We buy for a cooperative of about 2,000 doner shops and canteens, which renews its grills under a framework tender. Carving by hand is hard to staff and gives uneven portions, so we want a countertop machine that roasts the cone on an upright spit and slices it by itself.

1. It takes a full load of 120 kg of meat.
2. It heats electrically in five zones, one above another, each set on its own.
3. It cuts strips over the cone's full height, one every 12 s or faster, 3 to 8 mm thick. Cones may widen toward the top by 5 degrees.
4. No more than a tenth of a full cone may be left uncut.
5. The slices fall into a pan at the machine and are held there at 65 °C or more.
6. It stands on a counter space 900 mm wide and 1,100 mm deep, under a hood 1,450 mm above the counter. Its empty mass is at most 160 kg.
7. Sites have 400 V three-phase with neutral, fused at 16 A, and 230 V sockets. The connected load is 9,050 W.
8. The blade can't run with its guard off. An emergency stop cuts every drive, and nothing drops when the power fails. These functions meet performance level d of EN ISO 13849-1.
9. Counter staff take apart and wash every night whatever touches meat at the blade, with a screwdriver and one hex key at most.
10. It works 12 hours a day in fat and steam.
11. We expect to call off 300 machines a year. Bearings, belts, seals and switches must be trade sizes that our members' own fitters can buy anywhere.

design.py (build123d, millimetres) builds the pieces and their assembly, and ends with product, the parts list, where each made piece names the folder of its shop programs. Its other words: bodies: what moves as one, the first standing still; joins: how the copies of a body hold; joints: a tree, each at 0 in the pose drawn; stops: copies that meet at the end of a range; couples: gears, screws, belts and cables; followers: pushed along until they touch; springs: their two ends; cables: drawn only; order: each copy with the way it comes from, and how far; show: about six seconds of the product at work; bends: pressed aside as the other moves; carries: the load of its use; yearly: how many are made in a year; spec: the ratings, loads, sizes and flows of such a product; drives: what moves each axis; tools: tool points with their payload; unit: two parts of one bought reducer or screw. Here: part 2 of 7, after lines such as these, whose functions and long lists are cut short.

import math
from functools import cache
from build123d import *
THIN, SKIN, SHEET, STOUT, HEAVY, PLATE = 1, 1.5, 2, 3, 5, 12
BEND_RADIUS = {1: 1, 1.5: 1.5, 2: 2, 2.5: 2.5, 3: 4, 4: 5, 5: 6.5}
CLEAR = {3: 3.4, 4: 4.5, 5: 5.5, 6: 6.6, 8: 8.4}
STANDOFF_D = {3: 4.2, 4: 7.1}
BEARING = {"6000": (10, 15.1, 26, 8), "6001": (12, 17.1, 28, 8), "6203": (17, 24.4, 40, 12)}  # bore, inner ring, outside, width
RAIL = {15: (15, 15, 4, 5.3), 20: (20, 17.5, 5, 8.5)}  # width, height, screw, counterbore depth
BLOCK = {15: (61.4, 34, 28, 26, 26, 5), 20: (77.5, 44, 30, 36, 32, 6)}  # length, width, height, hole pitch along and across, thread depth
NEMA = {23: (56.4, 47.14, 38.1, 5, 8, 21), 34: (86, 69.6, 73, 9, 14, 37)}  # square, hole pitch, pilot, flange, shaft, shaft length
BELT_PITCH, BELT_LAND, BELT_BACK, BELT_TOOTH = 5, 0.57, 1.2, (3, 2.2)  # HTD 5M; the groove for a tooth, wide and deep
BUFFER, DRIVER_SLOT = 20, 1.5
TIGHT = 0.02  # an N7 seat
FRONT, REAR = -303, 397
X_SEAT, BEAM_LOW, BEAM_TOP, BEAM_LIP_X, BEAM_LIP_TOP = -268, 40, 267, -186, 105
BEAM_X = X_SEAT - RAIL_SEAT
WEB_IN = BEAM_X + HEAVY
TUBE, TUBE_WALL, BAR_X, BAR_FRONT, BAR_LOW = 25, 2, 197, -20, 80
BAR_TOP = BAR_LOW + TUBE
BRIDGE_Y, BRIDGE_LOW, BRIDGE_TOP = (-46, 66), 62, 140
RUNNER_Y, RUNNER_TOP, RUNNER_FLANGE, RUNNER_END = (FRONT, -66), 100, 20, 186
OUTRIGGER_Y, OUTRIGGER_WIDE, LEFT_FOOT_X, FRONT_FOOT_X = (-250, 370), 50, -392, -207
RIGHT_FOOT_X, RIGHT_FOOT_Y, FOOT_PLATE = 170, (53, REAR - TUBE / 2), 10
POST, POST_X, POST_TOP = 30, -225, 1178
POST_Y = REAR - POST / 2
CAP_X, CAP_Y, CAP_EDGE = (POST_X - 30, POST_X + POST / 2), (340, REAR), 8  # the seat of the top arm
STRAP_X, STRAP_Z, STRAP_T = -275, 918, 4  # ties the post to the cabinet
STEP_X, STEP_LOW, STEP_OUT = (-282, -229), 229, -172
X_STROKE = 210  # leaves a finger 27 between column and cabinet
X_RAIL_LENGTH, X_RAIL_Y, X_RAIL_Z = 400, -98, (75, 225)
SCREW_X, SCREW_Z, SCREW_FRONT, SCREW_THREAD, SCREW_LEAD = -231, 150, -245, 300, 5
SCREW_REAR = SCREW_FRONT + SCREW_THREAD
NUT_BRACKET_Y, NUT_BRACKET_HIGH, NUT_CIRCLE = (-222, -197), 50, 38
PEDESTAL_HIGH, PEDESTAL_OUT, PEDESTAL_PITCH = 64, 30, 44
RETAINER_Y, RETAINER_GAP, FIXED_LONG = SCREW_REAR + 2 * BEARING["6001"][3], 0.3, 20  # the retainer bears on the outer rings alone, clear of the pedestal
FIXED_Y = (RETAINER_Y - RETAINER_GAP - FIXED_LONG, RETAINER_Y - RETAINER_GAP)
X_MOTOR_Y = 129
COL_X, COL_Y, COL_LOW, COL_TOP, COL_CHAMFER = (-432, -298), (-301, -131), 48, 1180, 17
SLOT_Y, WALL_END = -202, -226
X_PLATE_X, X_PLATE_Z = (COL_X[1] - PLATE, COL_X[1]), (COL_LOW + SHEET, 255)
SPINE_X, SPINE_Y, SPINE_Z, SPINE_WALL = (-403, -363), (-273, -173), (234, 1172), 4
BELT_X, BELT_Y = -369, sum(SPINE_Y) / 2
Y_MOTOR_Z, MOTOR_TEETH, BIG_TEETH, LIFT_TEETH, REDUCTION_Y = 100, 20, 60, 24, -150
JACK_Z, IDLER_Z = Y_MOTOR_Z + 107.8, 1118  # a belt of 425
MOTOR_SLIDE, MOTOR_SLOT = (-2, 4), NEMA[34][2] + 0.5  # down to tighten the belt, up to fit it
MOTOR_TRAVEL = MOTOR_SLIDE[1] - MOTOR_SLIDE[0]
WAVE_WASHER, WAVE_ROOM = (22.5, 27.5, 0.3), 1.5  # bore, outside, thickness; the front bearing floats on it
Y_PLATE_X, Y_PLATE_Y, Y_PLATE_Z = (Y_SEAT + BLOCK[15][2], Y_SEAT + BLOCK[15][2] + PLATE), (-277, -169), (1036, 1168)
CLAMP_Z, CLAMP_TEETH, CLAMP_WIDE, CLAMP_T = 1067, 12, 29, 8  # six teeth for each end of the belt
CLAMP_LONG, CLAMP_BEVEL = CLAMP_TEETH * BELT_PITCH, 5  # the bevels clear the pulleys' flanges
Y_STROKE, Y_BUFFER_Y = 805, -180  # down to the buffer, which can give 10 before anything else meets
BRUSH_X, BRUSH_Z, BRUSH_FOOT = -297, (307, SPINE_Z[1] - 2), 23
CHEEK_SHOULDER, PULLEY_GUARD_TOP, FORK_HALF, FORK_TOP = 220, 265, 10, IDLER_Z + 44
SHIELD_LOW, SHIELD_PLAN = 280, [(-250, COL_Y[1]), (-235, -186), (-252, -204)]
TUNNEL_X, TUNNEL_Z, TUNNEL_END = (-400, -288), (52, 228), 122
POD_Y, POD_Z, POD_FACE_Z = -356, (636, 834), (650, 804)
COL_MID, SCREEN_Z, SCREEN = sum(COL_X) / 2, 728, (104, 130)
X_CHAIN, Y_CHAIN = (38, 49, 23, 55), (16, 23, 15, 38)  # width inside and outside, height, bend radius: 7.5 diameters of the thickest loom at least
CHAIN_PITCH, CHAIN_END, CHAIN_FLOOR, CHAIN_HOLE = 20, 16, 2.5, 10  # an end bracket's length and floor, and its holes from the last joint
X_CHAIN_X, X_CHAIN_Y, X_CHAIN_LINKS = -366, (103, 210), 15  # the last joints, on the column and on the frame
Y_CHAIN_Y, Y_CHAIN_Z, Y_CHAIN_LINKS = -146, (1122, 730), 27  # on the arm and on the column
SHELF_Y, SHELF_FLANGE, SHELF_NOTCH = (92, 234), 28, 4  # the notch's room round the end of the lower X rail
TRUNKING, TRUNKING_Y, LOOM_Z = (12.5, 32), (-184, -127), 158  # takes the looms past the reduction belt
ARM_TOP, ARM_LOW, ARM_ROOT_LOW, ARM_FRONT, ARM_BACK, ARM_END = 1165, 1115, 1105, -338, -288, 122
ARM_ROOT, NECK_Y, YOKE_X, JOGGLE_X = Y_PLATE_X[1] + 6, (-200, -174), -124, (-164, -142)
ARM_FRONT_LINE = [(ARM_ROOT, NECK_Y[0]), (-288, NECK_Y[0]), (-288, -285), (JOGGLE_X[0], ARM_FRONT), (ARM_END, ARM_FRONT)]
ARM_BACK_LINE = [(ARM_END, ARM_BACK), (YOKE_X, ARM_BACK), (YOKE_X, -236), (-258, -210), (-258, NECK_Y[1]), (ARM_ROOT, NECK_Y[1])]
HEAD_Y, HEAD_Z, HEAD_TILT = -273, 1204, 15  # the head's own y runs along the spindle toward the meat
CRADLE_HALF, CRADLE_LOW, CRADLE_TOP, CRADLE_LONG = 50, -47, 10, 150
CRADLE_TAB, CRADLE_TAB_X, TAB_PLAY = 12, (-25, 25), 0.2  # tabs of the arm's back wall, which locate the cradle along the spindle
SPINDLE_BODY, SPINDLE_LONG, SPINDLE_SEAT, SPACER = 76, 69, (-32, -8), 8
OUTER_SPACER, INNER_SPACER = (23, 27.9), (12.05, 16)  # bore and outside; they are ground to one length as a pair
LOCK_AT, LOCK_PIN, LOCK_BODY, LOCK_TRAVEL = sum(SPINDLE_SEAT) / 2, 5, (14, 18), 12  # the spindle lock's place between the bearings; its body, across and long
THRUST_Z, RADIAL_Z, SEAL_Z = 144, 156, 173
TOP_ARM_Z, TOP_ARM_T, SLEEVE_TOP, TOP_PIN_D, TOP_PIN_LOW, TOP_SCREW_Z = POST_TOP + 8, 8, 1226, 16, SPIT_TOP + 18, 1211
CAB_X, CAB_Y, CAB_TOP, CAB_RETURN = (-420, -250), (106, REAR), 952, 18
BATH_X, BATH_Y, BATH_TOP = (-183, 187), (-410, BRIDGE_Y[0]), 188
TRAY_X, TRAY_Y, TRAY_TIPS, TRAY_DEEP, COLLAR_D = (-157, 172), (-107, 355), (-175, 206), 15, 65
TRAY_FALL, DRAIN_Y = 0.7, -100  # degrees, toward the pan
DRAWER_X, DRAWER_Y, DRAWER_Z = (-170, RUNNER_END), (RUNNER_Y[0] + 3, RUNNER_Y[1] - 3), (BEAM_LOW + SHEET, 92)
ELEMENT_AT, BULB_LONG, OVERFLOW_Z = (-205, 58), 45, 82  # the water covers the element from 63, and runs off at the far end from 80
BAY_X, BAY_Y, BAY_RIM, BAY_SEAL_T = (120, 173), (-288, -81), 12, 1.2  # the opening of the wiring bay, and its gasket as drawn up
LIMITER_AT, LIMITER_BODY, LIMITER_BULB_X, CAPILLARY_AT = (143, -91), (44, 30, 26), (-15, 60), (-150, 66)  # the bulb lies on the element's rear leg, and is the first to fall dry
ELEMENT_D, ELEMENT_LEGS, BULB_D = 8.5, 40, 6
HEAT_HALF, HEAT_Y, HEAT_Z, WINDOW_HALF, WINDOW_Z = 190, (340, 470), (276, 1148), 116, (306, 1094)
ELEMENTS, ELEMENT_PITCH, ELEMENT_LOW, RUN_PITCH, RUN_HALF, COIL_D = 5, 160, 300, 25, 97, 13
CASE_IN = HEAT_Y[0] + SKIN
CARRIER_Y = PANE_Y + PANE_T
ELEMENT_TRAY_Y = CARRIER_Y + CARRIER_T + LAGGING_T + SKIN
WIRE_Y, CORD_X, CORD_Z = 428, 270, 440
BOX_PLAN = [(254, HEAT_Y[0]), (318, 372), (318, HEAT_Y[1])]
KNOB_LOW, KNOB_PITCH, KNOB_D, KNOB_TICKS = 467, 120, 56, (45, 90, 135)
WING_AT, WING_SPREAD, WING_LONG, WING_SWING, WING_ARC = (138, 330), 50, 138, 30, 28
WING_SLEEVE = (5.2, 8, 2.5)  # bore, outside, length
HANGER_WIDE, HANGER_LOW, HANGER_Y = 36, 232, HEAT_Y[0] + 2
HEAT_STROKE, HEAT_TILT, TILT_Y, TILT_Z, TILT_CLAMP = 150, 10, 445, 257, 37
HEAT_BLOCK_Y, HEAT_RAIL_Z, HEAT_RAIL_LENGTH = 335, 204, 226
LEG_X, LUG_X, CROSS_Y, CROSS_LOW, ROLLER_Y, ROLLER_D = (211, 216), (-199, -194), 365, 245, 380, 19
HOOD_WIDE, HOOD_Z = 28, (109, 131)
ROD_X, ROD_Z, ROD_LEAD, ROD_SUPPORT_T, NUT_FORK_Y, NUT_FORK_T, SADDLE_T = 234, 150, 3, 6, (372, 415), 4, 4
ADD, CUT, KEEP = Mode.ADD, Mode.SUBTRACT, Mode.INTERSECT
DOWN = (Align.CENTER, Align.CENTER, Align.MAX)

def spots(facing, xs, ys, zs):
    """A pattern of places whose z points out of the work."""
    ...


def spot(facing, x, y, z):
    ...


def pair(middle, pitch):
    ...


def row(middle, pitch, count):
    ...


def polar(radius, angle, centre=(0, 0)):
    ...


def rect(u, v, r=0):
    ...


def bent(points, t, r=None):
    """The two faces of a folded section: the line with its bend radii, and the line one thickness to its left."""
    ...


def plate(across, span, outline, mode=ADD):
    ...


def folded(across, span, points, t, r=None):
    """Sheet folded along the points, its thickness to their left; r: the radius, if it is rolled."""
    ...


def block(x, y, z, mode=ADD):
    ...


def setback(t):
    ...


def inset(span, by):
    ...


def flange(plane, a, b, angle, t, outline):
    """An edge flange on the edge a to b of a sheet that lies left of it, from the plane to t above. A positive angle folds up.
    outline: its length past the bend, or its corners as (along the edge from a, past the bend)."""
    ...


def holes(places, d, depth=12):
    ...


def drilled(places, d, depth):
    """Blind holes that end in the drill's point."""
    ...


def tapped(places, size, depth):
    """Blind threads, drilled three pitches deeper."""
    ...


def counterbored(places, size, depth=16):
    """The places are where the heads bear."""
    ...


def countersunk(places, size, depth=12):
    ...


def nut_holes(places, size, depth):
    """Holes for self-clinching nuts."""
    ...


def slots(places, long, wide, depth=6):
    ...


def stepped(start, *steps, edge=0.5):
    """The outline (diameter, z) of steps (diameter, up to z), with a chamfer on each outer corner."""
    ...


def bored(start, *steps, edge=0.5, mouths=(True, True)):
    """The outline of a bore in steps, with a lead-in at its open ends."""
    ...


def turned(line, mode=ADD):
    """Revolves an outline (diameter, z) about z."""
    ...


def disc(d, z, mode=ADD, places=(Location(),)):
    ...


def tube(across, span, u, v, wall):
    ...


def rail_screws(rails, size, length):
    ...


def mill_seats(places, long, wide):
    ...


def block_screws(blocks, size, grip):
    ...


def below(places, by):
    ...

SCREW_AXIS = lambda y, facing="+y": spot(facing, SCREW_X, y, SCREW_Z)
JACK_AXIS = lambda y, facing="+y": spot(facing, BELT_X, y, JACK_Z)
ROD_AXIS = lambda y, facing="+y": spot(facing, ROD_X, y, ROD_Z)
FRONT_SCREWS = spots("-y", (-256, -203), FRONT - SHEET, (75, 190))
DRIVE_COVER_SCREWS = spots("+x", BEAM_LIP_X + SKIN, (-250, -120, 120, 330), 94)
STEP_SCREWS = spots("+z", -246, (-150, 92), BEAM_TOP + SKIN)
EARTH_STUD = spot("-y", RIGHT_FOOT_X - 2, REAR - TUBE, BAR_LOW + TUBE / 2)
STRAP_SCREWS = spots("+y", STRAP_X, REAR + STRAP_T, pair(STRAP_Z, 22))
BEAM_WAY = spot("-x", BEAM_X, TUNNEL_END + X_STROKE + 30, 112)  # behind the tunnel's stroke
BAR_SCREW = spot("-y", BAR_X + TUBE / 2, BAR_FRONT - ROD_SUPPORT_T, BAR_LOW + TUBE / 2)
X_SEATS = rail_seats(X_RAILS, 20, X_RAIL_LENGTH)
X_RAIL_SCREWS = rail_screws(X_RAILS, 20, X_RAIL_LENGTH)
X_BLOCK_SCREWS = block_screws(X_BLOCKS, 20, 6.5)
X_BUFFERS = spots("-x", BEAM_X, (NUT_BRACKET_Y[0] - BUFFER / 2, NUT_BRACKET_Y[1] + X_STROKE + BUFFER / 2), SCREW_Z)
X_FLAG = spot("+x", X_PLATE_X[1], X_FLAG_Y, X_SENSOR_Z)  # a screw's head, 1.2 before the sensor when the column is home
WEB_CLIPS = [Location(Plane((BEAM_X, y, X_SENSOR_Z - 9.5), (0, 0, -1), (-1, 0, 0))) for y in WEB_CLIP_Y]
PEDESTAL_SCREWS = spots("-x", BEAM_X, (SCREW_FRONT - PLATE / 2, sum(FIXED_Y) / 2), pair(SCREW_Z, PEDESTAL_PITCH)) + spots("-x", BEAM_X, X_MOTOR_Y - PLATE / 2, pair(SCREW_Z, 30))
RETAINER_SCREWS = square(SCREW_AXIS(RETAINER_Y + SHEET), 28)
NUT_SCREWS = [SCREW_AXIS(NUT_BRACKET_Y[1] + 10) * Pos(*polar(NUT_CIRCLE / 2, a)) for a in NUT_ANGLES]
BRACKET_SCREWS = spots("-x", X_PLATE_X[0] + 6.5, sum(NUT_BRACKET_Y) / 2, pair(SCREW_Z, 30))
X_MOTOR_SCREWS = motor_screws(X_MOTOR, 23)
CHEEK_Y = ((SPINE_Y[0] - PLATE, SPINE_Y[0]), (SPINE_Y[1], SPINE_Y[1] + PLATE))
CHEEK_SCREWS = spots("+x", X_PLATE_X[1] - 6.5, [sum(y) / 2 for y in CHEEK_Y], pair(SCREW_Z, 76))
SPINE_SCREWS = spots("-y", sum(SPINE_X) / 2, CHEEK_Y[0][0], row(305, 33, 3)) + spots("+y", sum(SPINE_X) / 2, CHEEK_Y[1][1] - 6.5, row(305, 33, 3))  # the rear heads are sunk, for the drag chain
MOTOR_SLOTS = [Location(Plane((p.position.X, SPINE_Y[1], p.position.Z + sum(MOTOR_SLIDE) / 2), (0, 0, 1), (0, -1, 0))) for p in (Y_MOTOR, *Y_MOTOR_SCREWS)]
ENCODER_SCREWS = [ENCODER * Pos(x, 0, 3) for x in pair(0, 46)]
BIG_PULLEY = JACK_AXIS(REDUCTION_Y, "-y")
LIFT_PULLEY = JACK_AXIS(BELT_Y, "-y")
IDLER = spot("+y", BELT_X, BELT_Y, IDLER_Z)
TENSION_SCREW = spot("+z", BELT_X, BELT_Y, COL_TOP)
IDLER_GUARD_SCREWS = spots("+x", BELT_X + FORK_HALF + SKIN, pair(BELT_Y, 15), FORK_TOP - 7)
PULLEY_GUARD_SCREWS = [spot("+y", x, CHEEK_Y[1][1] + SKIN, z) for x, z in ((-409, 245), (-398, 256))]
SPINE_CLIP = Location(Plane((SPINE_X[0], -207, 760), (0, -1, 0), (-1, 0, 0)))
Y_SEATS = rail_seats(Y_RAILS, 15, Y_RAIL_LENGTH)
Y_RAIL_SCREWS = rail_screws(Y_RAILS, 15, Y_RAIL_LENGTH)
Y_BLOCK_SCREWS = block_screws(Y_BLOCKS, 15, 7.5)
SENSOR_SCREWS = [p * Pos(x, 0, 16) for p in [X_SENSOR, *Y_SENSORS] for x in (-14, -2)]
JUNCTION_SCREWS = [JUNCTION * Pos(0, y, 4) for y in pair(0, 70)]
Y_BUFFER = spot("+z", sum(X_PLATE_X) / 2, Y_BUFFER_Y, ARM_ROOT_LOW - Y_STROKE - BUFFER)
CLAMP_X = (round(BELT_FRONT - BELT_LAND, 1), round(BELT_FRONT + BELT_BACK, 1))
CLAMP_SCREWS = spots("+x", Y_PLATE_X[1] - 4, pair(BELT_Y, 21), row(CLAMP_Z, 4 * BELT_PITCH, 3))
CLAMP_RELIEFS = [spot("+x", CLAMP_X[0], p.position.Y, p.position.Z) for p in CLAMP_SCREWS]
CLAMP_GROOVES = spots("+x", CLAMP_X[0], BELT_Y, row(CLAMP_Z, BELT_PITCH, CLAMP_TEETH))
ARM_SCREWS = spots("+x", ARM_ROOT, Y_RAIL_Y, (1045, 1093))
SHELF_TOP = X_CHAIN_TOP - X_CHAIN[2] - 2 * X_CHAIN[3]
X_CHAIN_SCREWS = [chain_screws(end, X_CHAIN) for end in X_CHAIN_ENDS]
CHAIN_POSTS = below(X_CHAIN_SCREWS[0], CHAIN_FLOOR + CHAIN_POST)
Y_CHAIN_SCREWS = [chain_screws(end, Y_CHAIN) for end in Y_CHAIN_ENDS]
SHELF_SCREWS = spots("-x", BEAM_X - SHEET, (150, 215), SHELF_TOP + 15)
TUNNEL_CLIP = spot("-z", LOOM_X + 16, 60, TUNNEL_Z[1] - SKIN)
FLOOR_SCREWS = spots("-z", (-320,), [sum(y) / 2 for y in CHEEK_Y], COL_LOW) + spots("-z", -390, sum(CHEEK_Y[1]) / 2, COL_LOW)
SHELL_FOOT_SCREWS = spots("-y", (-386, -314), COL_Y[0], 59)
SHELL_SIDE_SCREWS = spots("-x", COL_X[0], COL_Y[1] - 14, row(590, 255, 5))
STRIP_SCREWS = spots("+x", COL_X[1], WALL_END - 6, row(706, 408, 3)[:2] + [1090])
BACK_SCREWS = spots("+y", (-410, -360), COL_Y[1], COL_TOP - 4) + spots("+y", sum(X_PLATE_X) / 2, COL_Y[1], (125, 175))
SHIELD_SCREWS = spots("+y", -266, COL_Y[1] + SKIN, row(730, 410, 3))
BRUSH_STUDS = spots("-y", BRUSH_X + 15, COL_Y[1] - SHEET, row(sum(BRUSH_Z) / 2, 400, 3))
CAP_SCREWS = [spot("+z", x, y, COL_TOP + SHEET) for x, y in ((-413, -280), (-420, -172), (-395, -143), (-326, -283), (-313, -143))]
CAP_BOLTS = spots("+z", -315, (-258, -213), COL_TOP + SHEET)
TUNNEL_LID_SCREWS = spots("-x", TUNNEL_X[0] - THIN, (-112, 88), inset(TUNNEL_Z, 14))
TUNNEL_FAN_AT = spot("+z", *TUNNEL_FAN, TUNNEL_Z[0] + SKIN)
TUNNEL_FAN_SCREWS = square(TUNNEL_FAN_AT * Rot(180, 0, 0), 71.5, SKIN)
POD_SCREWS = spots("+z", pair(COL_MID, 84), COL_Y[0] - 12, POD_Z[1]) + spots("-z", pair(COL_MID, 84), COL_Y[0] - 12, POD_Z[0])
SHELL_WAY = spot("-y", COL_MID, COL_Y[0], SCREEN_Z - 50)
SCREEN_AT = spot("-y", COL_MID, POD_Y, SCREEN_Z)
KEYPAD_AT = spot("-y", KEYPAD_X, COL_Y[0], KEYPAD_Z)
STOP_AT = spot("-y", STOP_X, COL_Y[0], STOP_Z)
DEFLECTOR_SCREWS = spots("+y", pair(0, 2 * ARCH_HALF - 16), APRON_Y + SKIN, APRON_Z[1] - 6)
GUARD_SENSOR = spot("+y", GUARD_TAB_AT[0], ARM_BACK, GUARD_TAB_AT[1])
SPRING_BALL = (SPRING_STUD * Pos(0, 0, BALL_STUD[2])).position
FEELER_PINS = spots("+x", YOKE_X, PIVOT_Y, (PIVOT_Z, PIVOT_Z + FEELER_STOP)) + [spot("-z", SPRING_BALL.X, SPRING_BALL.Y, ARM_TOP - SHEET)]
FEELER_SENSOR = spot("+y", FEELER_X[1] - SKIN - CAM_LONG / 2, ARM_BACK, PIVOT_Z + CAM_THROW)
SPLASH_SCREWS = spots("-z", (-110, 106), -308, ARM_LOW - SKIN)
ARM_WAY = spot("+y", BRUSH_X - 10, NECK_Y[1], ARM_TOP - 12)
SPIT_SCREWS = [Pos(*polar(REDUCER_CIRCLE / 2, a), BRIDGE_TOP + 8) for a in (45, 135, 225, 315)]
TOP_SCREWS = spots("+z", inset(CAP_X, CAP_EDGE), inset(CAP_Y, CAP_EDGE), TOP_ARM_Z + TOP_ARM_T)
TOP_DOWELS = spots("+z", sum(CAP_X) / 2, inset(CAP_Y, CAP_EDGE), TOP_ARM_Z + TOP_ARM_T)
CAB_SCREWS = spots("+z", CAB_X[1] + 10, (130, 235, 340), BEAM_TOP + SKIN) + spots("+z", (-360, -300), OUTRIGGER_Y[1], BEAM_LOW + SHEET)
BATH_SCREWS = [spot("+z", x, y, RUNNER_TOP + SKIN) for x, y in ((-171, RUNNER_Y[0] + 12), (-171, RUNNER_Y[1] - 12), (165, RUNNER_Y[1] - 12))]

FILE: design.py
LIMITER = spot("-z", *LIMITER_AT, DRAWER_Z[0] + SKIN)  # reset from below
LIMITER_SCREWS = [LIMITER * Pos(x, 0, SKIN) for x in pair(0, 28)]
BULB_UP = (ELEMENT_D + BULB_D) / 2
LIMITER_BULB = spot("+x", LIMITER_BULB_X[0], ELEMENT_AT[0] + ELEMENT_LEGS / 2, ELEMENT_AT[1] + BULB_UP)
BULB_CLIPS = spots("+z", inset(LIMITER_BULB_X, 14), LIMITER_BULB.position.Y, ELEMENT_AT[1])
DRAWER_GLAND = spot("+z", 150, -120, DRAWER_Z[0] + SKIN)
BAY_SCREWS = spots("+z", inset(BAY_X, -BAY_RIM / 2), row(sum(BAY_Y) / 2, 66, 4), DRAWER_Z[1] + BAY_SEAL_T + SKIN)
TRAY_EDGE = Pos(0, BATH_Y[1] - SKIN, BATH_TOP)  # the rear tray lies on this edge of the bath
TRAY_SLOPE = TRAY_EDGE * Rot(TRAY_FALL, 0, 0) * TRAY_EDGE.inverse()

HEAT_RAIL = Location(Plane((WEB_IN, HEAT_BLOCK_Y - HEAT_STROKE / 2, HEAT_RAIL_Z), (0, 1, 0), (1, 0, 0)))
HEAT_BLOCK = HEAT_RAIL * Pos(HEAT_STROKE / 2, 0, 0)
HEAT_RAIL_SCREWS = rail_screws([HEAT_RAIL], 20, HEAT_RAIL_LENGTH)
HEAT_BLOCK_SCREWS = block_screws([HEAT_BLOCK], 20, HEAVY)
HEAT_BUFFERS = spots("+x", WEB_IN, pair(HEAT_BLOCK_Y - HEAT_STROKE / 2, HEAT_STROKE + BLOCK[20][0] + BUFFER), HEAT_RAIL_Z + 16)
ROLLER = spot("-x", LEG_X[0], ROLLER_Y, BAR_TOP + ROLLER_D / 2)
HOOD_SCREW = spot("+z", (BAR_X + LEG_X[0]) / 2, ROLLER_Y, HOOD_Z[1])
HANGERS = [Pos(x, 0, 0) for x in pair(0, 2 * WING_AT[0])]
HANGER_SCREW = spot("-y", -7, HANGER_Y, HANGER_LOW + 15)
ROD_NUT_SCREWS = spots("-y", ROD_X, NUT_FORK_Y[0] - 4, pair(ROD_Z, 26))
TILT_BOLTS = [spot("-x", LUG_X[0] - 1.8, TILT_Y, TILT_Z), spot("+x", LEG_X[1] + 1.6, TILT_Y, TILT_Z), spot("+x", LEG_X[1] + 1.6, TILT_Y - TILT_CLAMP, TILT_Z)]
ELEMENT_Z = [ELEMENT_LOW + ELEMENT_PITCH * (k + 0.5) for k in range(ELEMENTS)]
ELEMENT_SPOTS = spots("+z", 0, CARRIER_Y, ELEMENT_Z)
ELEMENT_TAILS = spots("+y", RUN_HALF - COIL_D / 2, ELEMENT_TRAY_Y, [z + h for z in ELEMENT_Z for h in pair(0, 5 * RUN_PITCH)])
TERMINALS = spots("+y", 50, ELEMENT_TRAY_Y, ELEMENT_Z)
TRAY_STUDS = spots("+y", pair(0, 272), CASE_IN, row(700, 360, 3))
CASE_WAYS = spots("+x", HEAT_HALF, WIRE_Y, ELEMENT_Z)
BOX_SCREWS = spots("-x", HEAT_HALF - SKIN, HEAT_Y[0] + 16, row(712, 390, 3))
HEAT_BACK_SCREWS = spots("+y", (-HEAT_HALF + 10, HEAT_HALF - 10, BOX_PLAN[2][0] - 10), HEAT_Y[1] + THIN, row(712, 270, 4))
KNOB_WAY = (Vector(*BOX_PLAN[1]) - Vector(*BOX_PLAN[0])).normalized()
KNOBS = [Location(Plane((Vector(*BOX_PLAN[0]) + Vector(*BOX_PLAN[1])) / 2 + Vector(0, 0, KNOB_LOW + KNOB_PITCH * k), KNOB_WAY, KNOB_WAY.cross(Vector(0, 0, 1)))) for k in range(ELEMENTS)]
SWITCH_SCREWS = [p * Pos(0, y, 0) for p in KNOBS for y in pair(0, 28)]
ARROW = [(-3.5, 48), (-3.5, 40), (-7, 40), (0, 32), (7, 40), (3.5, 40), (3.5, 48)]  # the index mark over each knob
MAINS_BLOCK_SCREWS = spots("+z", (250, 296), 440, HEAT_Z[1])
BOX_PLUG = spot("-z", 282, 385, HEAT_Z[0])
HEAT_GLAND = spot("+y", CORD_X, HEAT_Y[1] + THIN, CORD_Z)  # into the cool switch box
WINGS = [Location((side * WING_AT[0], WING_AT[1], 0), (0, 0, -side * WING_SPREAD)) for side in (-1, 1)]
WING_CLAMP_ANGLE = 130  # in the right wing
WING_PINS = spots("+z", pair(0, 2 * WING_AT[0]), WING_AT[1], HEAT_Z[1])
WING_PIVOTS = spots("-z", pair(0, 2 * WING_AT[0]), WING_AT[1], HEAT_Z[0] - WING_SLEEVE[2])
WING_CLAMPS = [spot("+z", side * polar(WING_ARC, WING_CLAMP_ANGLE - WING_SPREAD, WING_AT)[0], polar(WING_ARC, WING_CLAMP_ANGLE - WING_SPREAD, WING_AT)[1], HEAT_Z[1] + SKIN) for side in (-1, 1)]

# ---- Frame, TIG welded


def make_beam(seats=True):
    with BuildPart() as beam:
        folded("y", (FRONT, REAR), [(POST_X + POST / 2, BEAM_TOP), (BEAM_X, BEAM_TOP), (BEAM_X, BEAM_LOW), (BEAM_LIP_X, BEAM_LOW), (BEAM_LIP_X, BEAM_LIP_TOP)], HEAVY)
        block((STEP_X[1] - 3, 0), (FRONT, CAB_Y[0]), (BEAM_TOP - HEAVY, BEAM_TOP), CUT)
        plate("x", (BEAM_X, WEB_IN), rect((NUT_BRACKET_Y[0] - 2, NUT_BRACKET_Y[1] + X_STROKE + 2), pair(SCREW_Z, NUT_BRACKET_HIGH + 4), 2), CUT)  # way of the nut bracket
        holes(below(CHEEK_SCREWS, -45), 13)  # access to the cheeks' screws
        holes([BEAM_WAY], 24)  # cable way
        holes(X_RAIL_SCREWS + HEAT_RAIL_SCREWS, 5, 20)
        holes(X_BUFFERS + HEAT_BUFFERS, 6)
        holes(SENSOR_SCREWS[:2], 3, 25)
        holes(PEDESTAL_SCREWS, CLEAR[6])
        holes(DRIVE_COVER_SCREWS + STEP_SCREWS + WEB_CLIPS + SHELF_SCREWS, 4)
        holes(CAB_SCREWS[:3], 5)
        if seats:
            mill_seats(*X_SEATS)
    return beam.part


def make_bulkhead():
    with BuildPart() as bulkhead:
        x, low, c = (WEB_IN, BEAM_LIP_X - HEAVY), BEAM_LOW + HEAVY, BEND_RADIUS[HEAVY] + 0.5
        plate("y", (FRONT, FRONT + HEAVY), [(x[0], low + c), (x[0] + c, low), (x[1] - c, low), (x[1], low + c), (x[1], 205, 4), (x[0], 215)])
        holes(FRONT_SCREWS, 4)
    return bulkhead.part


def make_bridge():
    with BuildPart() as bridge:
        folded("x", (BEAM_LIP_X, BAR_X - STOUT), [(BRIDGE_Y[1], BRIDGE_LOW), (BRIDGE_Y[1], BRIDGE_TOP), (BRIDGE_Y[0], BRIDGE_TOP), (BRIDGE_Y[0], BRIDGE_LOW)], STOUT)
        holes([Pos(0, 0, BRIDGE_TOP)], 36.3)
        holes(SPIT_SCREWS, CLEAR[6], 15)
    return bridge.part


def make_bridge_end():
    with BuildPart() as end:
        plate("x", (BAR_X - STOUT, BAR_X), [(BRIDGE_Y[0], BRIDGE_LOW), (BRIDGE_Y[1], BRIDGE_LOW), (BRIDGE_Y[1], BRIDGE_TOP, setback(STOUT)), (BRIDGE_Y[0], BRIDGE_TOP, setback(STOUT))])
    return end.part


def make_side_bar():
    with BuildPart() as bar:
        tube("y", (BAR_FRONT, REAR), (BAR_X, BAR_X + TUBE), (BAR_LOW, BAR_TOP), TUBE_WALL)
        holes([spot("-z", BAR_X + TUBE / 2, 200, BAR_LOW)], 3.5, 4)  # vent
    return bar.part


def make_bar_cap():
    with BuildPart() as cap:
        plate("y", (REAR, REAR + SHEET), rect((BAR_X, BAR_X + TUBE), (BAR_LOW, BAR_TOP), 2 * TUBE_WALL))
    return cap.part


def make_rod_support():
    with BuildPart() as support:
        plate("y", (BAR_FRONT - ROD_SUPPORT_T, BAR_FRONT), [(BAR_X + 1, BAR_LOW, 3), (BAR_X + TUBE, BAR_LOW, 3), (BAR_X + TUBE, BAR_TOP + 8, 10), (ROD_X + 12, ROD_Z - 12, 10), (ROD_X + 12, ROD_Z + 12, 11), (ROD_X - 14, ROD_Z + 12, 11), (BAR_X + 1, BAR_TOP + 2)])
        holes([ROD_AXIS(BAR_FRONT)], 12)
        holes([BAR_SCREW], 5)
    return support.part


def make_cross_tube():
    with BuildPart() as cross:
        tube("x", (BEAM_LIP_X, BAR_X), (REAR - TUBE, REAR), (BAR_LOW, BAR_TOP), TUBE_WALL)
        holes([EARTH_STUD], CLEAR[5], 4)
    return cross.part


def make_foot_plate():
    with BuildPart() as foot:
        plate("z", (0, FOOT_PLATE), rect(pair(0, 2 * (BAR_X - RIGHT_FOOT_X) - 2), pair(0, 36), 5))
        disc(10, (0, FOOT_PLATE), CUT)
    return foot.part


def make_outrigger(cabinet=False):
    with BuildPart() as outrigger:
        y = OUTRIGGER_Y[cabinet]
        plate("z", (BEAM_LOW - PLATE, BEAM_LOW), rect((LEFT_FOOT_X - 18, BEAM_LIP_X - 20 if cabinet else FRONT_FOOT_X + 18), pair(y, OUTRIGGER_WIDE), 8))
        holes(spots("+z", [LEFT_FOOT_X] if cabinet else [LEFT_FOOT_X, FRONT_FOOT_X], y, BEAM_LOW), 10)
        if cabinet:
            holes(CAB_SCREWS[3:], 5, 16)
    return outrigger.part


def make_rear_outrigger():
    return make_outrigger(True)


def make_runner(rear=False):
    with BuildPart() as runner:
        y = RUNNER_Y[rear]
        tip = y + (-RUNNER_FLANGE if rear else RUNNER_FLANGE)
        folded("x", (BEAM_LIP_X, RUNNER_END), [(tip, RUNNER_TOP), (y, RUNNER_TOP), (y, BEAM_LOW), (tip, BEAM_LOW)][::-1 if rear else 1], SHEET)
        nut_holes(BATH_SCREWS[1:] if rear else BATH_SCREWS[:1], 5, 6)
    return runner.part


def make_rear_runner():
    return make_runner(True)


def make_tray_rest():
    with BuildPart() as rest:
        y, under = REAR - TUBE, lambda y: (y, BATH_TOP + (y - TRAY_EDGE.position.Y) * math.tan(math.radians(TRAY_FALL)))
        folded("x", pair(0, 100), [(y, BAR_LOW + 5), under(y), under(TRAY_Y[1] - 30)], SHEET)
    return rest.part


def make_post():
    with BuildPart() as post:
        tube("z", (BEAM_TOP, POST_TOP), pair(POST_X, POST), pair(POST_Y, POST), TUBE_WALL)
        holes([spot("+y", POST_X, POST_Y + POST / 2, BEAM_TOP + 30)], 3.5, 4)  # vent
    return post.part


def make_post_cap():
    with BuildPart() as cap:
        plate("z", (POST_TOP, TOP_ARM_Z), rect(CAP_X, CAP_Y, 2 * TUBE_WALL))
        holes(TOP_SCREWS, 6, 16)
        holes(TOP_DOWELS, 6 - TIGHT, 16)
    return cap.part


def make_post_strap():
    with BuildPart() as strap:
        plate("y", (REAR, REAR + STRAP_T), rect((STRAP_X - 12, POST_X + POST / 2 - 6), pair(STRAP_Z, 44), 5))
        holes(STRAP_SCREWS, CLEAR[5])
    return strap.part


def make_front_plate():
    with BuildPart() as front:
        left, right, top = STEP_X[0] + 3, BATH_X[0] - 1, BEAM_TOP - 1
        plate("y", (FRONT - SHEET, FRONT), [(left, BEAM_LOW + 2, 2), (right, BEAM_LOW + 2, 2), (right, 212, 2), (-247, 226), (-247, 250), (STEP_X[1] - 2, 255), (STEP_X[1] - 2, top, 1), (left, top, 1)])
        holes(FRONT_SCREWS, CLEAR[4])
    return front.part


def make_drive_cover():
    with BuildPart() as cover:
        x = (BEAM_LIP_X, BEAM_LIP_X + SKIN)
        plate("x", x, rect((RUNNER_Y[0] + RUNNER_FLANGE + 8, REAR - TUBE - 8), (85, 198), 3))
        block(x, (RUNNER_Y[1] - RUNNER_FLANGE - 8, 0), (0, RUNNER_TOP + 8), CUT)
        block(x, inset(BRIDGE_Y, -8), (0, BRIDGE_TOP + 3), CUT)
        holes(DRIVE_COVER_SCREWS, CLEAR[4])
    return cover.part


def make_step_cover():
    with BuildPart() as cover:
        top = BEAM_TOP + SKIN
        folded("y", (FRONT - 5, CAB_Y[0] - 1), [(STEP_OUT, STEP_LOW - 20), (STEP_OUT, STEP_LOW - 10), (STEP_X[1], STEP_LOW), (STEP_X[1], top), (STEP_X[0], top), (STEP_X[0], top - 12)], SKIN)
        holes(STEP_SCREWS, CLEAR[4], 3)
    return cover.part


# ---- X drive


def pedestal(y):
    plate("y", y, [(WEB_IN, SCREW_Z - PEDESTAL_HIGH / 2), (SCREW_X + PEDESTAL_OUT, SCREW_Z - PEDESTAL_HIGH / 2, 4), (SCREW_X + PEDESTAL_OUT, SCREW_Z + PEDESTAL_HIGH / 2, 4), (WEB_IN, SCREW_Z + PEDESTAL_HIGH / 2)])


def seat(place, d, depth):
    """A bearing seat with its lead-in."""
    holes([place], d, depth)
    with Locations(place):
        Cone(d / 2, d / 2 + 0.4, 0.4, align=DOWN, mode=CUT)


def make_floating_pedestal():
    with BuildPart() as part:
        pedestal((SCREW_FRONT - PLATE, SCREW_FRONT))
        seat(SCREW_AXIS(SCREW_FRONT), BEARING["6000"][2], PLATE)  # H7: the outer ring slides, and the fixed unit alone locates the screw
        tapped(below(PEDESTAL_SCREWS[:2], HEAVY), 6, 13)
    return part.part


def make_fixed_pedestal():
    with BuildPart() as part:
        pedestal(FIXED_Y)
        holes([SCREW_AXIS(FIXED_Y[1])], 22, FIXED_LONG)
        seat(SCREW_AXIS(FIXED_Y[1]), BEARING["6001"][2], FIXED_Y[1] - SCREW_REAR)
        tapped(below(RETAINER_SCREWS, SHEET + RETAINER_GAP), 4, 10)
        tapped(below(PEDESTAL_SCREWS[2:4], HEAVY), 6, 13)
    return part.part


def make_motor_pedestal():
    with BuildPart() as part:
        pedestal((X_MOTOR_Y - PLATE, X_MOTOR_Y))
        seat(SCREW_AXIS(X_MOTOR_Y), NEMA[23][2] + 0.1, PLATE)
        holes(X_MOTOR_SCREWS, 5, 20)
        tapped(below(PEDESTAL_SCREWS[4:], HEAVY), 6, 13)
    return part.part


def make_retainer():
    with BuildPart() as retainer:
        plate("y", (RETAINER_Y, RETAINER_Y + SHEET), rect(pair(SCREW_X, 42), pair(SCREW_Z, 42), 5))
        holes([SCREW_AXIS(RETAINER_Y + SHEET)], 23)
        holes(RETAINER_SCREWS, CLEAR[4])
    return retainer.part


def make_spacer(bore=12.1, outer=16, long=SPACER):
    with BuildPart() as spacer:
        turned(stepped(0, (outer, long), edge=0.3))
        turned(bored(0, (bore, long), edge=0.3), CUT)
    return spacer.part


def bearing_spacer(bore, outer):  # the spindle lock's pin passes through it
    with BuildPart() as spacer:
        add(make_spacer(bore, outer))
        holes([spot("-x", -outer / 2, 0, SPACER / 2)], LOCK_PIN + 0.5, outer)
    return spacer.part


def make_outer_spacer():
    return bearing_spacer(*OUTER_SPACER)


def make_inner_spacer():  # the rear bearing is pressed home on it by its inner ring, and the balls take none of the force
    return bearing_spacer(*INNER_SPACER)


def make_thrust_spacer():
    return make_spacer(17.1, 24, RADIAL_Z - THRUST_Z - 9)


def make_nut_bracket():
    with BuildPart() as bracket:
        z = pair(SCREW_Z, NUT_BRACKET_HIGH)
        plate("y", NUT_BRACKET_Y, [(X_PLATE_X[1], z[0]), (SCREW_X + 21, z[0], 5), (SCREW_X + 21, z[1], 5), (X_PLATE_X[1], z[1])])
        seat(SCREW_AXIS(NUT_BRACKET_Y[1]), 28.5, 25)  # the nut finds its place on the screw before it is tightened
        tapped(below(NUT_SCREWS, 10), 5, 12)
        tapped(below(BRACKET_SCREWS, 5.5), 6, 13)
    return bracket.part


def make_chain_shelf():  # the X chain's lower run lies on it, and the tunnel passes round it
    with BuildPart() as shelf:
        low = SHELF_TOP - SHEET
        folded("y", SHELF_Y, [(X_CHAIN_X - X_CHAIN[1] / 2 - 2, low), (BEAM_X, low), (BEAM_X, low + SHELF_FLANGE)], SHEET)
        plate("z", (low, low + SHELF_FLANGE), rect((X_SEAT - RAIL[20][1] - SHELF_NOTCH, 0), (0, X_RAIL_Y + X_RAIL_LENGTH / 2 + SHELF_NOTCH), 3), CUT)
        holes(SHELF_SCREWS, CLEAR[4], 3)
        nut_holes(X_CHAIN_SCREWS[1], 3, 6)
    return shelf.part


# ---- Column


def make_x_plate():
    with BuildPart() as carriage:
        y, z, horn = (COL_Y[0] + 6, COL_Y[1] - SHEET), X_PLATE_Z, pair(Y_BUFFER_Y, 22)
        plate("x", X_PLATE_X, [(y[0] - 2, z[0] + 16), (y[0] + 8, z[0]), (y[1], z[0]), (y[1], z[1], 3), (horn[1], z[1], 6), (horn[1], Y_BUFFER.position.Z), (horn[0], Y_BUFFER.position.Z), (horn[0], z[1], 6), (y[0] - 2, z[1], 3)])
        counterbored(X_BLOCK_SCREWS, 5)
        counterbored(BRACKET_SCREWS + CHEEK_SCREWS, 6)
        tapped([Y_BUFFER], 6, 10)
        tapped(below(BACK_SCREWS[2:], SHEET), 4, 8)
        holes([X_FLAG], 8)
    return carriage.part


def make_cheek(rear=False, slotted=True):
    with BuildPart() as cheek:
        y, right, low, left, top = CHEEK_Y[rear], X_PLATE_X[0], X_PLATE_Z[0], -418, 352
        upper = [(right, low), (right, CHEEK_SHOULDER), (-340, CHEEK_SHOULDER, 8), (SPINE_X[1], 300, 8), (SPINE_X[1], top, 4), (SPINE_X[0], top, 4), (left, 240, 8)]
        lower = [(left, low)] if rear else [(left, 186, 4), (-371, 186, 6), (-371, 148, 4), (-331, 148, 6), (-331, low)]  # clears the brake and the stop button
        plate("y", y, upper + lower)
        inner = JACK_AXIS(SPINE_Y[rear], "-y" if rear else "+y")
        holes([inner], 22)
        seat(inner, BEARING["6001"][2] - TIGHT * rear, BEARING["6001"][3] + WAVE_ROOM * (not rear))
        tapped(below(CHEEK_SCREWS[2:] if rear else CHEEK_SCREWS[:2], 5.5), 6, 13)
        tapped(below(FLOOR_SCREWS[1:] if rear else FLOOR_SCREWS[:1], SHEET), 4, 8)
        if rear:
            slots(MOTOR_SLOTS[:1], MOTOR_SLOT + MOTOR_TRAVEL, MOTOR_SLOT, PLATE)
            if slotted:
                slots(MOTOR_SLOTS[1:], CLEAR[6] + MOTOR_TRAVEL, CLEAR[6], PLATE)
            counterbored(SPINE_SCREWS[3:], 6)
            holes(PULLEY_GUARD_SCREWS, 4, 16)
            plate("y", y, rect((right - TRUNKING[0] - 0.5, right + 5), pair(LOOM_Z, TRUNKING[1] + 1), 1.5), CUT)  # for the trunking
        else:
            holes(SPINE_SCREWS[:3], CLEAR[6])
            holes(ENCODER_SCREWS, 3, 16)
    return cheek.part


def make_rear_cheek():
    return make_cheek(True)


JACK_KEYS = (LIFT_PULLEY.position.Y + 4, BIG_PULLEY.position.Y + 3)
JACK_KEYWAYS = [(Location(Plane((r, 0, z), (0, 0, 1), (1, 0, 0))), *size) for z, r, size in zip(JACK_KEYS, (7.5, 6), ((20, 5, 3), (16, 4, 2.5)))]  # DIN 6885: length, width, depth


def make_jackshaft():
    with BuildPart() as shaft:
        turned(stepped(CHEEK_Y[0][0] - 10, (7.99, SPINE_Y[0] - 9), (12.01, SPINE_Y[0]), (14.98, SPINE_Y[1]), (12.01, SPINE_Y[1] + 9), (11.98, REDUCTION_Y + 15)))
        for place, *size in JACK_KEYWAYS:
            slots([place], *size)
    return shaft.part


def make_spine(seats=True):
    with BuildPart() as spine:
        x, y = (SPINE_X[0] + SPINE_WALL, SPINE_X[1]), SPINE_Y
        folded("z", SPINE_Z, [(x[0], y[0]), (x[1], y[0]), (x[1], y[1]), (x[0], y[1])], SPINE_WALL)
        plate("x", (x[1] - SPINE_WALL, x[1]), rect(pair(BELT_Y, 30), (IDLER_Z - 30, SPINE_Z[1] + 10), 6), CUT)  # for the idler
        holes(Y_RAIL_SCREWS, 4, 16)
        nut_holes(SPINE_SCREWS, 6, 18)
        holes(SENSOR_SCREWS[2:], 3, 22)
        if seats:
            mill_seats(*Y_SEATS)
    return spine.part


def make_spine_back():  # its ear anchors the Y chain
    with BuildPart() as back:
        y, ear, z = inset(SPINE_Y, 1), Y_CHAIN_Y + Y_CHAIN[1] / 2, (Y_CHAIN_Z[1] + 1, Y_CHAIN_Z[1] + CHAIN_END + 4)
        plate("x", (SPINE_X[0], SPINE_X[0] + SPINE_WALL), [(y[0], SPINE_Z[0]), (y[1], SPINE_Z[0]), (y[1], z[0], 4), (ear, z[0], 3), (ear, z[1], 3), (y[1], z[1], 4), (y[1], SPINE_Z[1]), (y[0], SPINE_Z[1])])
        holes(JUNCTION_SCREWS + [SPINE_CLIP], 4, 10)
        holes(Y_CHAIN_SCREWS[1], 3, 10)
    return back.part


def make_spine_top():
    with BuildPart() as top:
        x, y, c = inset(COL_X, SHEET), inset(COL_Y, SHEET), COL_CHAMFER
        plate("z", (SPINE_Z[1], COL_TOP), [(x[0], y[0] + c), (x[0] + c, y[0]), (x[1], y[0], 3), (x[1], y[1], 3), (x[0] + 2, y[1], 3), (x[0] + 2, y[1] - 26), (x[0], y[1] - 30)])
        countersunk([TENSION_SCREW], 6)
        holes(CAP_SCREWS, 4)
        holes(CAP_BOLTS, 5)
        tapped(below(BACK_SCREWS[:2], SHEET), 4, 8)
    return top.part


def make_idler_fork():
    with BuildPart() as fork:
        y, gap, low = pair(BELT_Y, 29.4), pair(BELT_Y, 20.6), IDLER_Z - 12
        plate("x", pair(BELT_X, 2 * FORK_HALF), [(y[0], low), (gap[0], low), (gap[0], IDLER_Z + 26, 4.5), (gap[1], IDLER_Z + 26, 4.5), (gap[1], low), (y[1], low), (y[1], FORK_TOP), (y[0], FORK_TOP)])
        holes([IDLER * Pos(0, 0, 20)], 9.98, 40)
        holes([TENSION_SCREW], 6, 40)
        tapped(below(IDLER_GUARD_SCREWS, SKIN), 4, 8)
    return fork.part


def make_idler_guard():  # keeps a finger in the slot out of the lift belt's nip
    with BuildPart() as guard:
        x, out, step = BELT_X + FORK_HALF, BELT_X + 23, IDLER_Z + 24
        folded("y", pair(BELT_Y, 26), [(x, FORK_TOP), (x, step), (out, step), (out, IDLER_Z - 14)], SKIN)
        holes(IDLER_GUARD_SCREWS, CLEAR[4], 3)
    return guard.part


def make_pulley_guard():  # and out of the reduction belt's
    with BuildPart() as guard:
        right, y, back, low, gap = X_PLATE_X[0] - 1, CHEEK_Y[1][1], COL_Y[1] - 6, JACK_Z + 24, setback(SKIN) + 1
        folded("x", (-416, right - gap), [(back, PULLEY_GUARD_TOP), (y, PULLEY_GUARD_TOP), (y, low)], SKIN)
        folded("z", (low, PULLEY_GUARD_TOP - gap), [(right - 20, y), (right, y), (right, back)], SKIN)
        holes(PULLEY_GUARD_SCREWS, CLEAR[4], 3)
    return guard.part


def make_y_plate():
    with BuildPart() as carriage:
        plate("x", Y_PLATE_X, rect(Y_PLATE_Y, Y_PLATE_Z, 4))
        counterbored(Y_BLOCK_SCREWS, 4)
        counterbored(CLAMP_SCREWS, 3)
        holes(ARM_SCREWS, 6, 20)
    return carriage.part


def make_clamp_block():
    with BuildPart() as clamp:
        plate("x", (CLAMP_X[1], Y_PLATE_X[0]), rect(pair(BELT_Y, CLAMP_WIDE), pair(CLAMP_Z, CLAMP_LONG), 2))
        holes(CLAMP_SCREWS, CLEAR[3], 30)
    return clamp.part


def make_clamp_plate(finished=True):
    with BuildPart() as clamp:
        back, ends = CLAMP_X[0] - CLAMP_T, pair(CLAMP_Z, CLAMP_LONG)
        plate("x", (back, CLAMP_X[0]), rect(pair(BELT_Y, CLAMP_WIDE), ends, 2))
        holes(CLAMP_SCREWS, 3, 35)
        if finished:
            for end, inner in zip(ends, inset(ends, CLAMP_BEVEL)):
                plate("y", pair(BELT_Y, CLAMP_WIDE), [(back, end), (back + CLAMP_BEVEL, end), (back, inner)], CUT)
            wide, deep = BELT_TOOTH
            slots([spot("+y", CLAMP_X[0], BELT_Y + CLAMP_WIDE / 2, p.position.Z) for p in CLAMP_GROOVES], 2 * deep, wide, CLAMP_WIDE)
            drilled(CLAMP_RELIEFS, CLEAR[3], deep)  # the threads begin under the teeth
    return clamp.part


def make_column_floor():
    with BuildPart() as floor:
        front, z = COL_Y[0] + SKIN, (COL_LOW, COL_LOW + SHEET)
        x, y = (COL_X[0] + SHEET, COL_X[1] - 1), (front + setback(SHEET), COL_Y[1] - SHEET - 1)
        plate("z", z, [(x[0] + 2, y[1], 3), (x[0] + 2, y[0] + 12), (x[0] + 18, y[0]), (x[1], y[0]), (x[1], y[1], 3)])
        folded("x", (x[0] + 24, x[1] - 4), [(front, COL_LOW + 17), (front, COL_LOW), (front + 10, COL_LOW)], SHEET)
        holes(FLOOR_SCREWS, CLEAR[4], 3)
        nut_holes(SHELL_FOOT_SCREWS, 4, 5)
    return floor.part

def make_column_shell():
    with BuildPart() as shell:
        folded("z", (COL_LOW, COL_TOP), [(COL_X[0], COL_Y[1] - 5), (COL_X[0], COL_Y[0] + COL_CHAMFER), (COL_X[0] + COL_CHAMFER, COL_Y[0]), (COL_X[1], COL_Y[0]), (COL_X[1], WALL_END)], SKIN)
        block((COL_X[1] - 4, COL_X[1]), (COL_Y[0] + setback(SKIN) + 0.5, WALL_END), (COL_LOW, X_PLATE_Z[1] + 2), CUT)  # the X plate closes this side
        block((COL_X[1] - setback(SKIN) - 1, COL_X[1]), (COL_Y[0], WALL_END), (COL_LOW, X_PLATE_Z[1] + 2), CUT)
        holes(SHELL_FOOT_SCREWS + SHELL_SIDE_SCREWS + STRIP_SCREWS, CLEAR[4], 3)
        holes([STOP_AT], 22.3, 3)
        holes([SHELL_WAY], 20, 3)  # cable way
        slots([KEYPAD_AT * Pos(0, 12, 0)], 20, 6, 3)  # for the keypad's tail
    return shell.part


def make_slot_strip():
    with BuildPart() as strip:
        x = COL_X[1] - SKIN
        folded("z", (X_PLATE_Z[1] + 6, SPINE_Z[1] - 2), [(x, WALL_END - 14), (x, SLOT_Y), (x - 12, SLOT_Y)], SHEET)
        nut_holes(STRIP_SCREWS, 4, 6)
    return strip.part


def make_column_back():
    with BuildPart() as back:
        left = COL_X[0] + SKIN
        folded("z", (COL_LOW, COL_TOP), [(SHIELD_PLAN[0][0] - 4, COL_Y[1]), (left, COL_Y[1]), (left, COL_Y[1] - 24)], SHEET)
        block((COL_X[1] + 8, 0), inset(COL_Y, -1), (COL_LOW, SHIELD_LOW), CUT)
        plate("y", (COL_Y[1] - SHEET, COL_Y[1]), rect((TUNNEL_X[0] + 8, X_PLATE_X[0] + 0.5), inset(TUNNEL_Z, 10), 6), CUT)  # for air and the trunking
        holes(BACK_SCREWS, CLEAR[4], 3)
        nut_holes(SHELL_SIDE_SCREWS + SHIELD_SCREWS, 4, 5)
        holes(BRUSH_STUDS, 5, 3)
    return back.part


def make_dark_strip():  # a strip brush that closes the arm's slot; its bristles are drawn as a sheet, parted at the arm
    with BuildPart() as brush:
        x, y = BRUSH_X, COL_Y[1] - SHEET
        plate("z", BRUSH_Z, [(x, y), (x, SLOT_Y + 1), (x + SKIN, SLOT_Y + 1), (x + SKIN, y - SKIN), (x + BRUSH_FOOT, y - SKIN), (x + BRUSH_FOOT, y)])
        block((x, x + SKIN), (SLOT_Y, NECK_Y[1] + 0.5), inset((ARM_ROOT_LOW, ARM_TOP), -1), CUT)
        holes(below(BRUSH_STUDS, -SKIN), CLEAR[5])
    return brush.part


def make_fat_shield():
    with BuildPart() as shield:
        y = COL_Y[1] + SKIN
        folded("z", (SHIELD_LOW, COL_TOP), [*SHIELD_PLAN[:0:-1], (SHIELD_PLAN[0][0], y), (-278, y)], SKIN)
        holes(SHIELD_SCREWS, CLEAR[4], 3)
    return shield.part


def make_column_cap():
    with BuildPart() as cap:
        top, c, notch, tip = Plane.XY.offset(COL_TOP), COL_CHAMFER, (COL_X[1] + 2, -255), (-234, -200)
        plate(top, (0, SHEET), [(COL_X[0], COL_Y[0] + c), (COL_X[0] + c, COL_Y[0]), (COL_X[1], COL_Y[0], 3), (COL_X[1], -257), notch, tip, (-232, -190, 3), (SHIELD_PLAN[0][0] + 1, COL_Y[1] + SKIN, 3), (COL_X[0], COL_Y[1] + SKIN, 4)])
        flange(top, (notch[0] + 6.2, notch[1] + 5.5), tip, -50, SHEET, [(0, 0), (74, 0), (68, 10), (6, 10)])  # drip lip over the arm
        holes(CAP_SCREWS, CLEAR[4], 3)
        holes(CAP_BOLTS, CLEAR[5], 3)
    return cap.part


def make_tunnel():
    with BuildPart() as tunnel:
        folded("y", (COL_Y[1], TUNNEL_END), [(TUNNEL_X[1], TUNNEL_Z[1]), (TUNNEL_X[0], TUNNEL_Z[1]), (TUNNEL_X[0], TUNNEL_Z[0]), (COL_X[1], TUNNEL_Z[0])], SKIN)
        plate("x", (TUNNEL_X[0], TUNNEL_X[0] + SKIN), rect((-100, 76), inset(TUNNEL_Z, 20), 8), CUT)
        nut_holes(TUNNEL_LID_SCREWS, 3, 4)
        holes(below(CHAIN_POSTS, -SKIN), STANDOFF_D[3], SKIN)
        holes([TUNNEL_CLIP], 5, 3)
        holes(TUNNEL_FAN_SCREWS, CLEAR[4], 3)
        slots([TUNNEL_FAN_AT * Pos(0, y, 0) for y in row(0, 10, 6)], 58, 6)  # air inlet
    return tunnel.part


def make_tunnel_lid():
    with BuildPart() as lid:
        plate("x", (TUNNEL_X[0] - THIN, TUNNEL_X[0]), rect((-122, 98), inset(TUNNEL_Z, 5), 3))
        holes(TUNNEL_LID_SCREWS, CLEAR[3])
    return lid.part


POD_LINE = [(COL_Y[0], POD_Z[1]), (COL_Y[0] - 24, POD_Z[1]), (POD_Y, POD_FACE_Z[1]), (POD_Y, POD_FACE_Z[0]), (POD_Y + 24, POD_Z[0]), (COL_Y[0], POD_Z[0])]


def make_pod():
    with BuildPart() as pod:
        folded("x", inset(COL_X, SKIN), POD_LINE, SKIN)
        plate(Plane(SCREEN_AT), (0, -SKIN), rect(pair(0, 93), pair(0, 119)), CUT)
        holes(POD_SCREWS, CLEAR[4], 3)
    return pod.part


def make_pod_cheek():
    with BuildPart() as cheek:
        plate("x", (0, SKIN), bent(POD_LINE, SKIN)[0][1:-1] + [POD_LINE[-1], POD_LINE[0]])
    return cheek.part


def make_pod_bracket():
    with BuildPart() as bracket:
        z, tip = inset(POD_Z, SKIN), COL_Y[0] - 20
        folded("x", pair(COL_MID, 98), [(tip, z[0]), (COL_Y[0], z[0]), (COL_Y[0], z[1]), (tip, z[1])], SHEET)
        plate("y", (COL_Y[0] - SHEET, COL_Y[0]), rect(pair(COL_MID, 56), inset(POD_Z, 26), 6), CUT)
        nut_holes(POD_SCREWS, 4, 5)
    return bracket.part


# ---- Arm, a TIG welded box


def cradle_under(y):
    """The height of the cradle's underside over that y."""
    tilt = math.radians(HEAD_TILT)
    return HEAD_Z + CRADLE_LOW / math.cos(tilt) + (y - HEAD_Y) * math.tan(tilt)


def arm_plan():
    return bent(ARM_FRONT_LINE, SHEET)[0][:-1] + [ARM_FRONT_LINE[-1], ARM_BACK_LINE[0]] + bent(ARM_BACK_LINE, SHEET)[0][1:-1] + [ARM_BACK_LINE[-1]]


ARM_FLOOR_LINE = [(ARM_ROOT, ARM_ROOT_LOW), (JOGGLE_X[0], ARM_ROOT_LOW), (JOGGLE_X[1], ARM_LOW), (ARM_END, ARM_LOW)]
CRADLE_SEAT = Vector(0, ARM_BACK - SHEET, cradle_under(ARM_BACK - SHEET))  # the edge of the back wall that the cradle lies on


def arm_wall(line, y):
    folded("z", (ARM_ROOT_LOW + SHEET, ARM_TOP - SHEET), line, SHEET)
    plate("y", (-400, -100), [*bent(ARM_FLOOR_LINE, SHEET)[1][1:-1], (ARM_END + 1, ARM_LOW + SHEET), (ARM_END + 1, ARM_ROOT_LOW), (JOGGLE_X[0] - 5, ARM_ROOT_LOW), (JOGGLE_X[0] - 5, ARM_ROOT_LOW + SHEET)], CUT)
    block(pair(0, 2 * CRADLE_HALF), pair(y, 10), (cradle_under(y), ARM_TOP), CUT)


def make_arm_front():
    with BuildPart() as wall:
        arm_wall(ARM_FRONT_LINE, ARM_FRONT)
    return wall.part


def make_arm_back():
    with BuildPart() as wall:
        arm_wall(ARM_BACK_LINE, ARM_BACK - SHEET)
        holes(FEELER_PINS[:2], 5.2, 4)
        holes([ARM_WAY], 14, 4)  # cable way
        holes([FEELER_SENSOR, GUARD_SENSOR], 12.3, 4)
        nut_holes(DEFLECTOR_SCREWS, 4, 8)
        for x in CRADLE_TAB_X:
            block(pair(x, CRADLE_TAB), (CRADLE_SEAT.Y, ARM_BACK), (CRADLE_SEAT.Z, CRADLE_SEAT.Z + SHEET))
    return wall.part


def make_arm_top():
    with BuildPart() as top:
        plate("z", (ARM_TOP - SHEET, ARM_TOP), [ARM_FRONT_LINE[0]] + arm_plan()[1:])
        block((-CRADLE_HALF, ARM_END), (-400, 0), (0, ARM_TOP), CUT)
        x, y = SPRING_BALL.X + 7.5, SPRING_BALL.Y + 8
        plate("z", (ARM_TOP - SHEET, ARM_TOP), [(YOKE_X, ARM_BACK), (x, ARM_BACK), (x, y, 7), (YOKE_X, y)])  # seat of the feeler's spring
        holes(FEELER_PINS[2:], 5.2, 4)
    return top.part


def make_arm_tip():
    with BuildPart() as top:
        block((CRADLE_HALF, ARM_END), (ARM_FRONT, ARM_BACK), (ARM_TOP - SHEET, ARM_TOP))
    return top.part


def make_arm_floor():
    with BuildPart() as floor:
        folded("y", (ARM_FRONT, NECK_Y[1]), ARM_FLOOR_LINE, SHEET)
        plate("z", (ARM_ROOT_LOW, ARM_TOP), [ARM_FRONT_LINE[0]] + arm_plan()[1:], KEEP)
        nut_holes(SPLASH_SCREWS, 5, 6)
    return floor.part


def make_arm_root():  # its ear leads the Y chain
    with BuildPart() as root:
        y, z, ear, ear_z = (Y_PLATE_Y[0], Y_PLATE_Y[1] + 4), Y_PLATE_Z, Y_CHAIN_Y + Y_CHAIN[1] / 2, (Y_CHAIN_Z[0] + 1, Y_CHAIN_Z[0] + CHAIN_END + 4)
        plate("x", (Y_PLATE_X[1], ARM_ROOT), [(y[0], z[0], 4), (y[1], z[0], 4), (y[1], ear_z[0], 4), (ear, ear_z[0], 3), (ear, ear_z[1], 3), (y[1], ear_z[1], 4), (y[1], z[1], 4), (y[0], z[1], 4)])
        countersunk(ARM_SCREWS, 6)
        holes(Y_CHAIN_SCREWS[0], 3, 10)
    return root.part
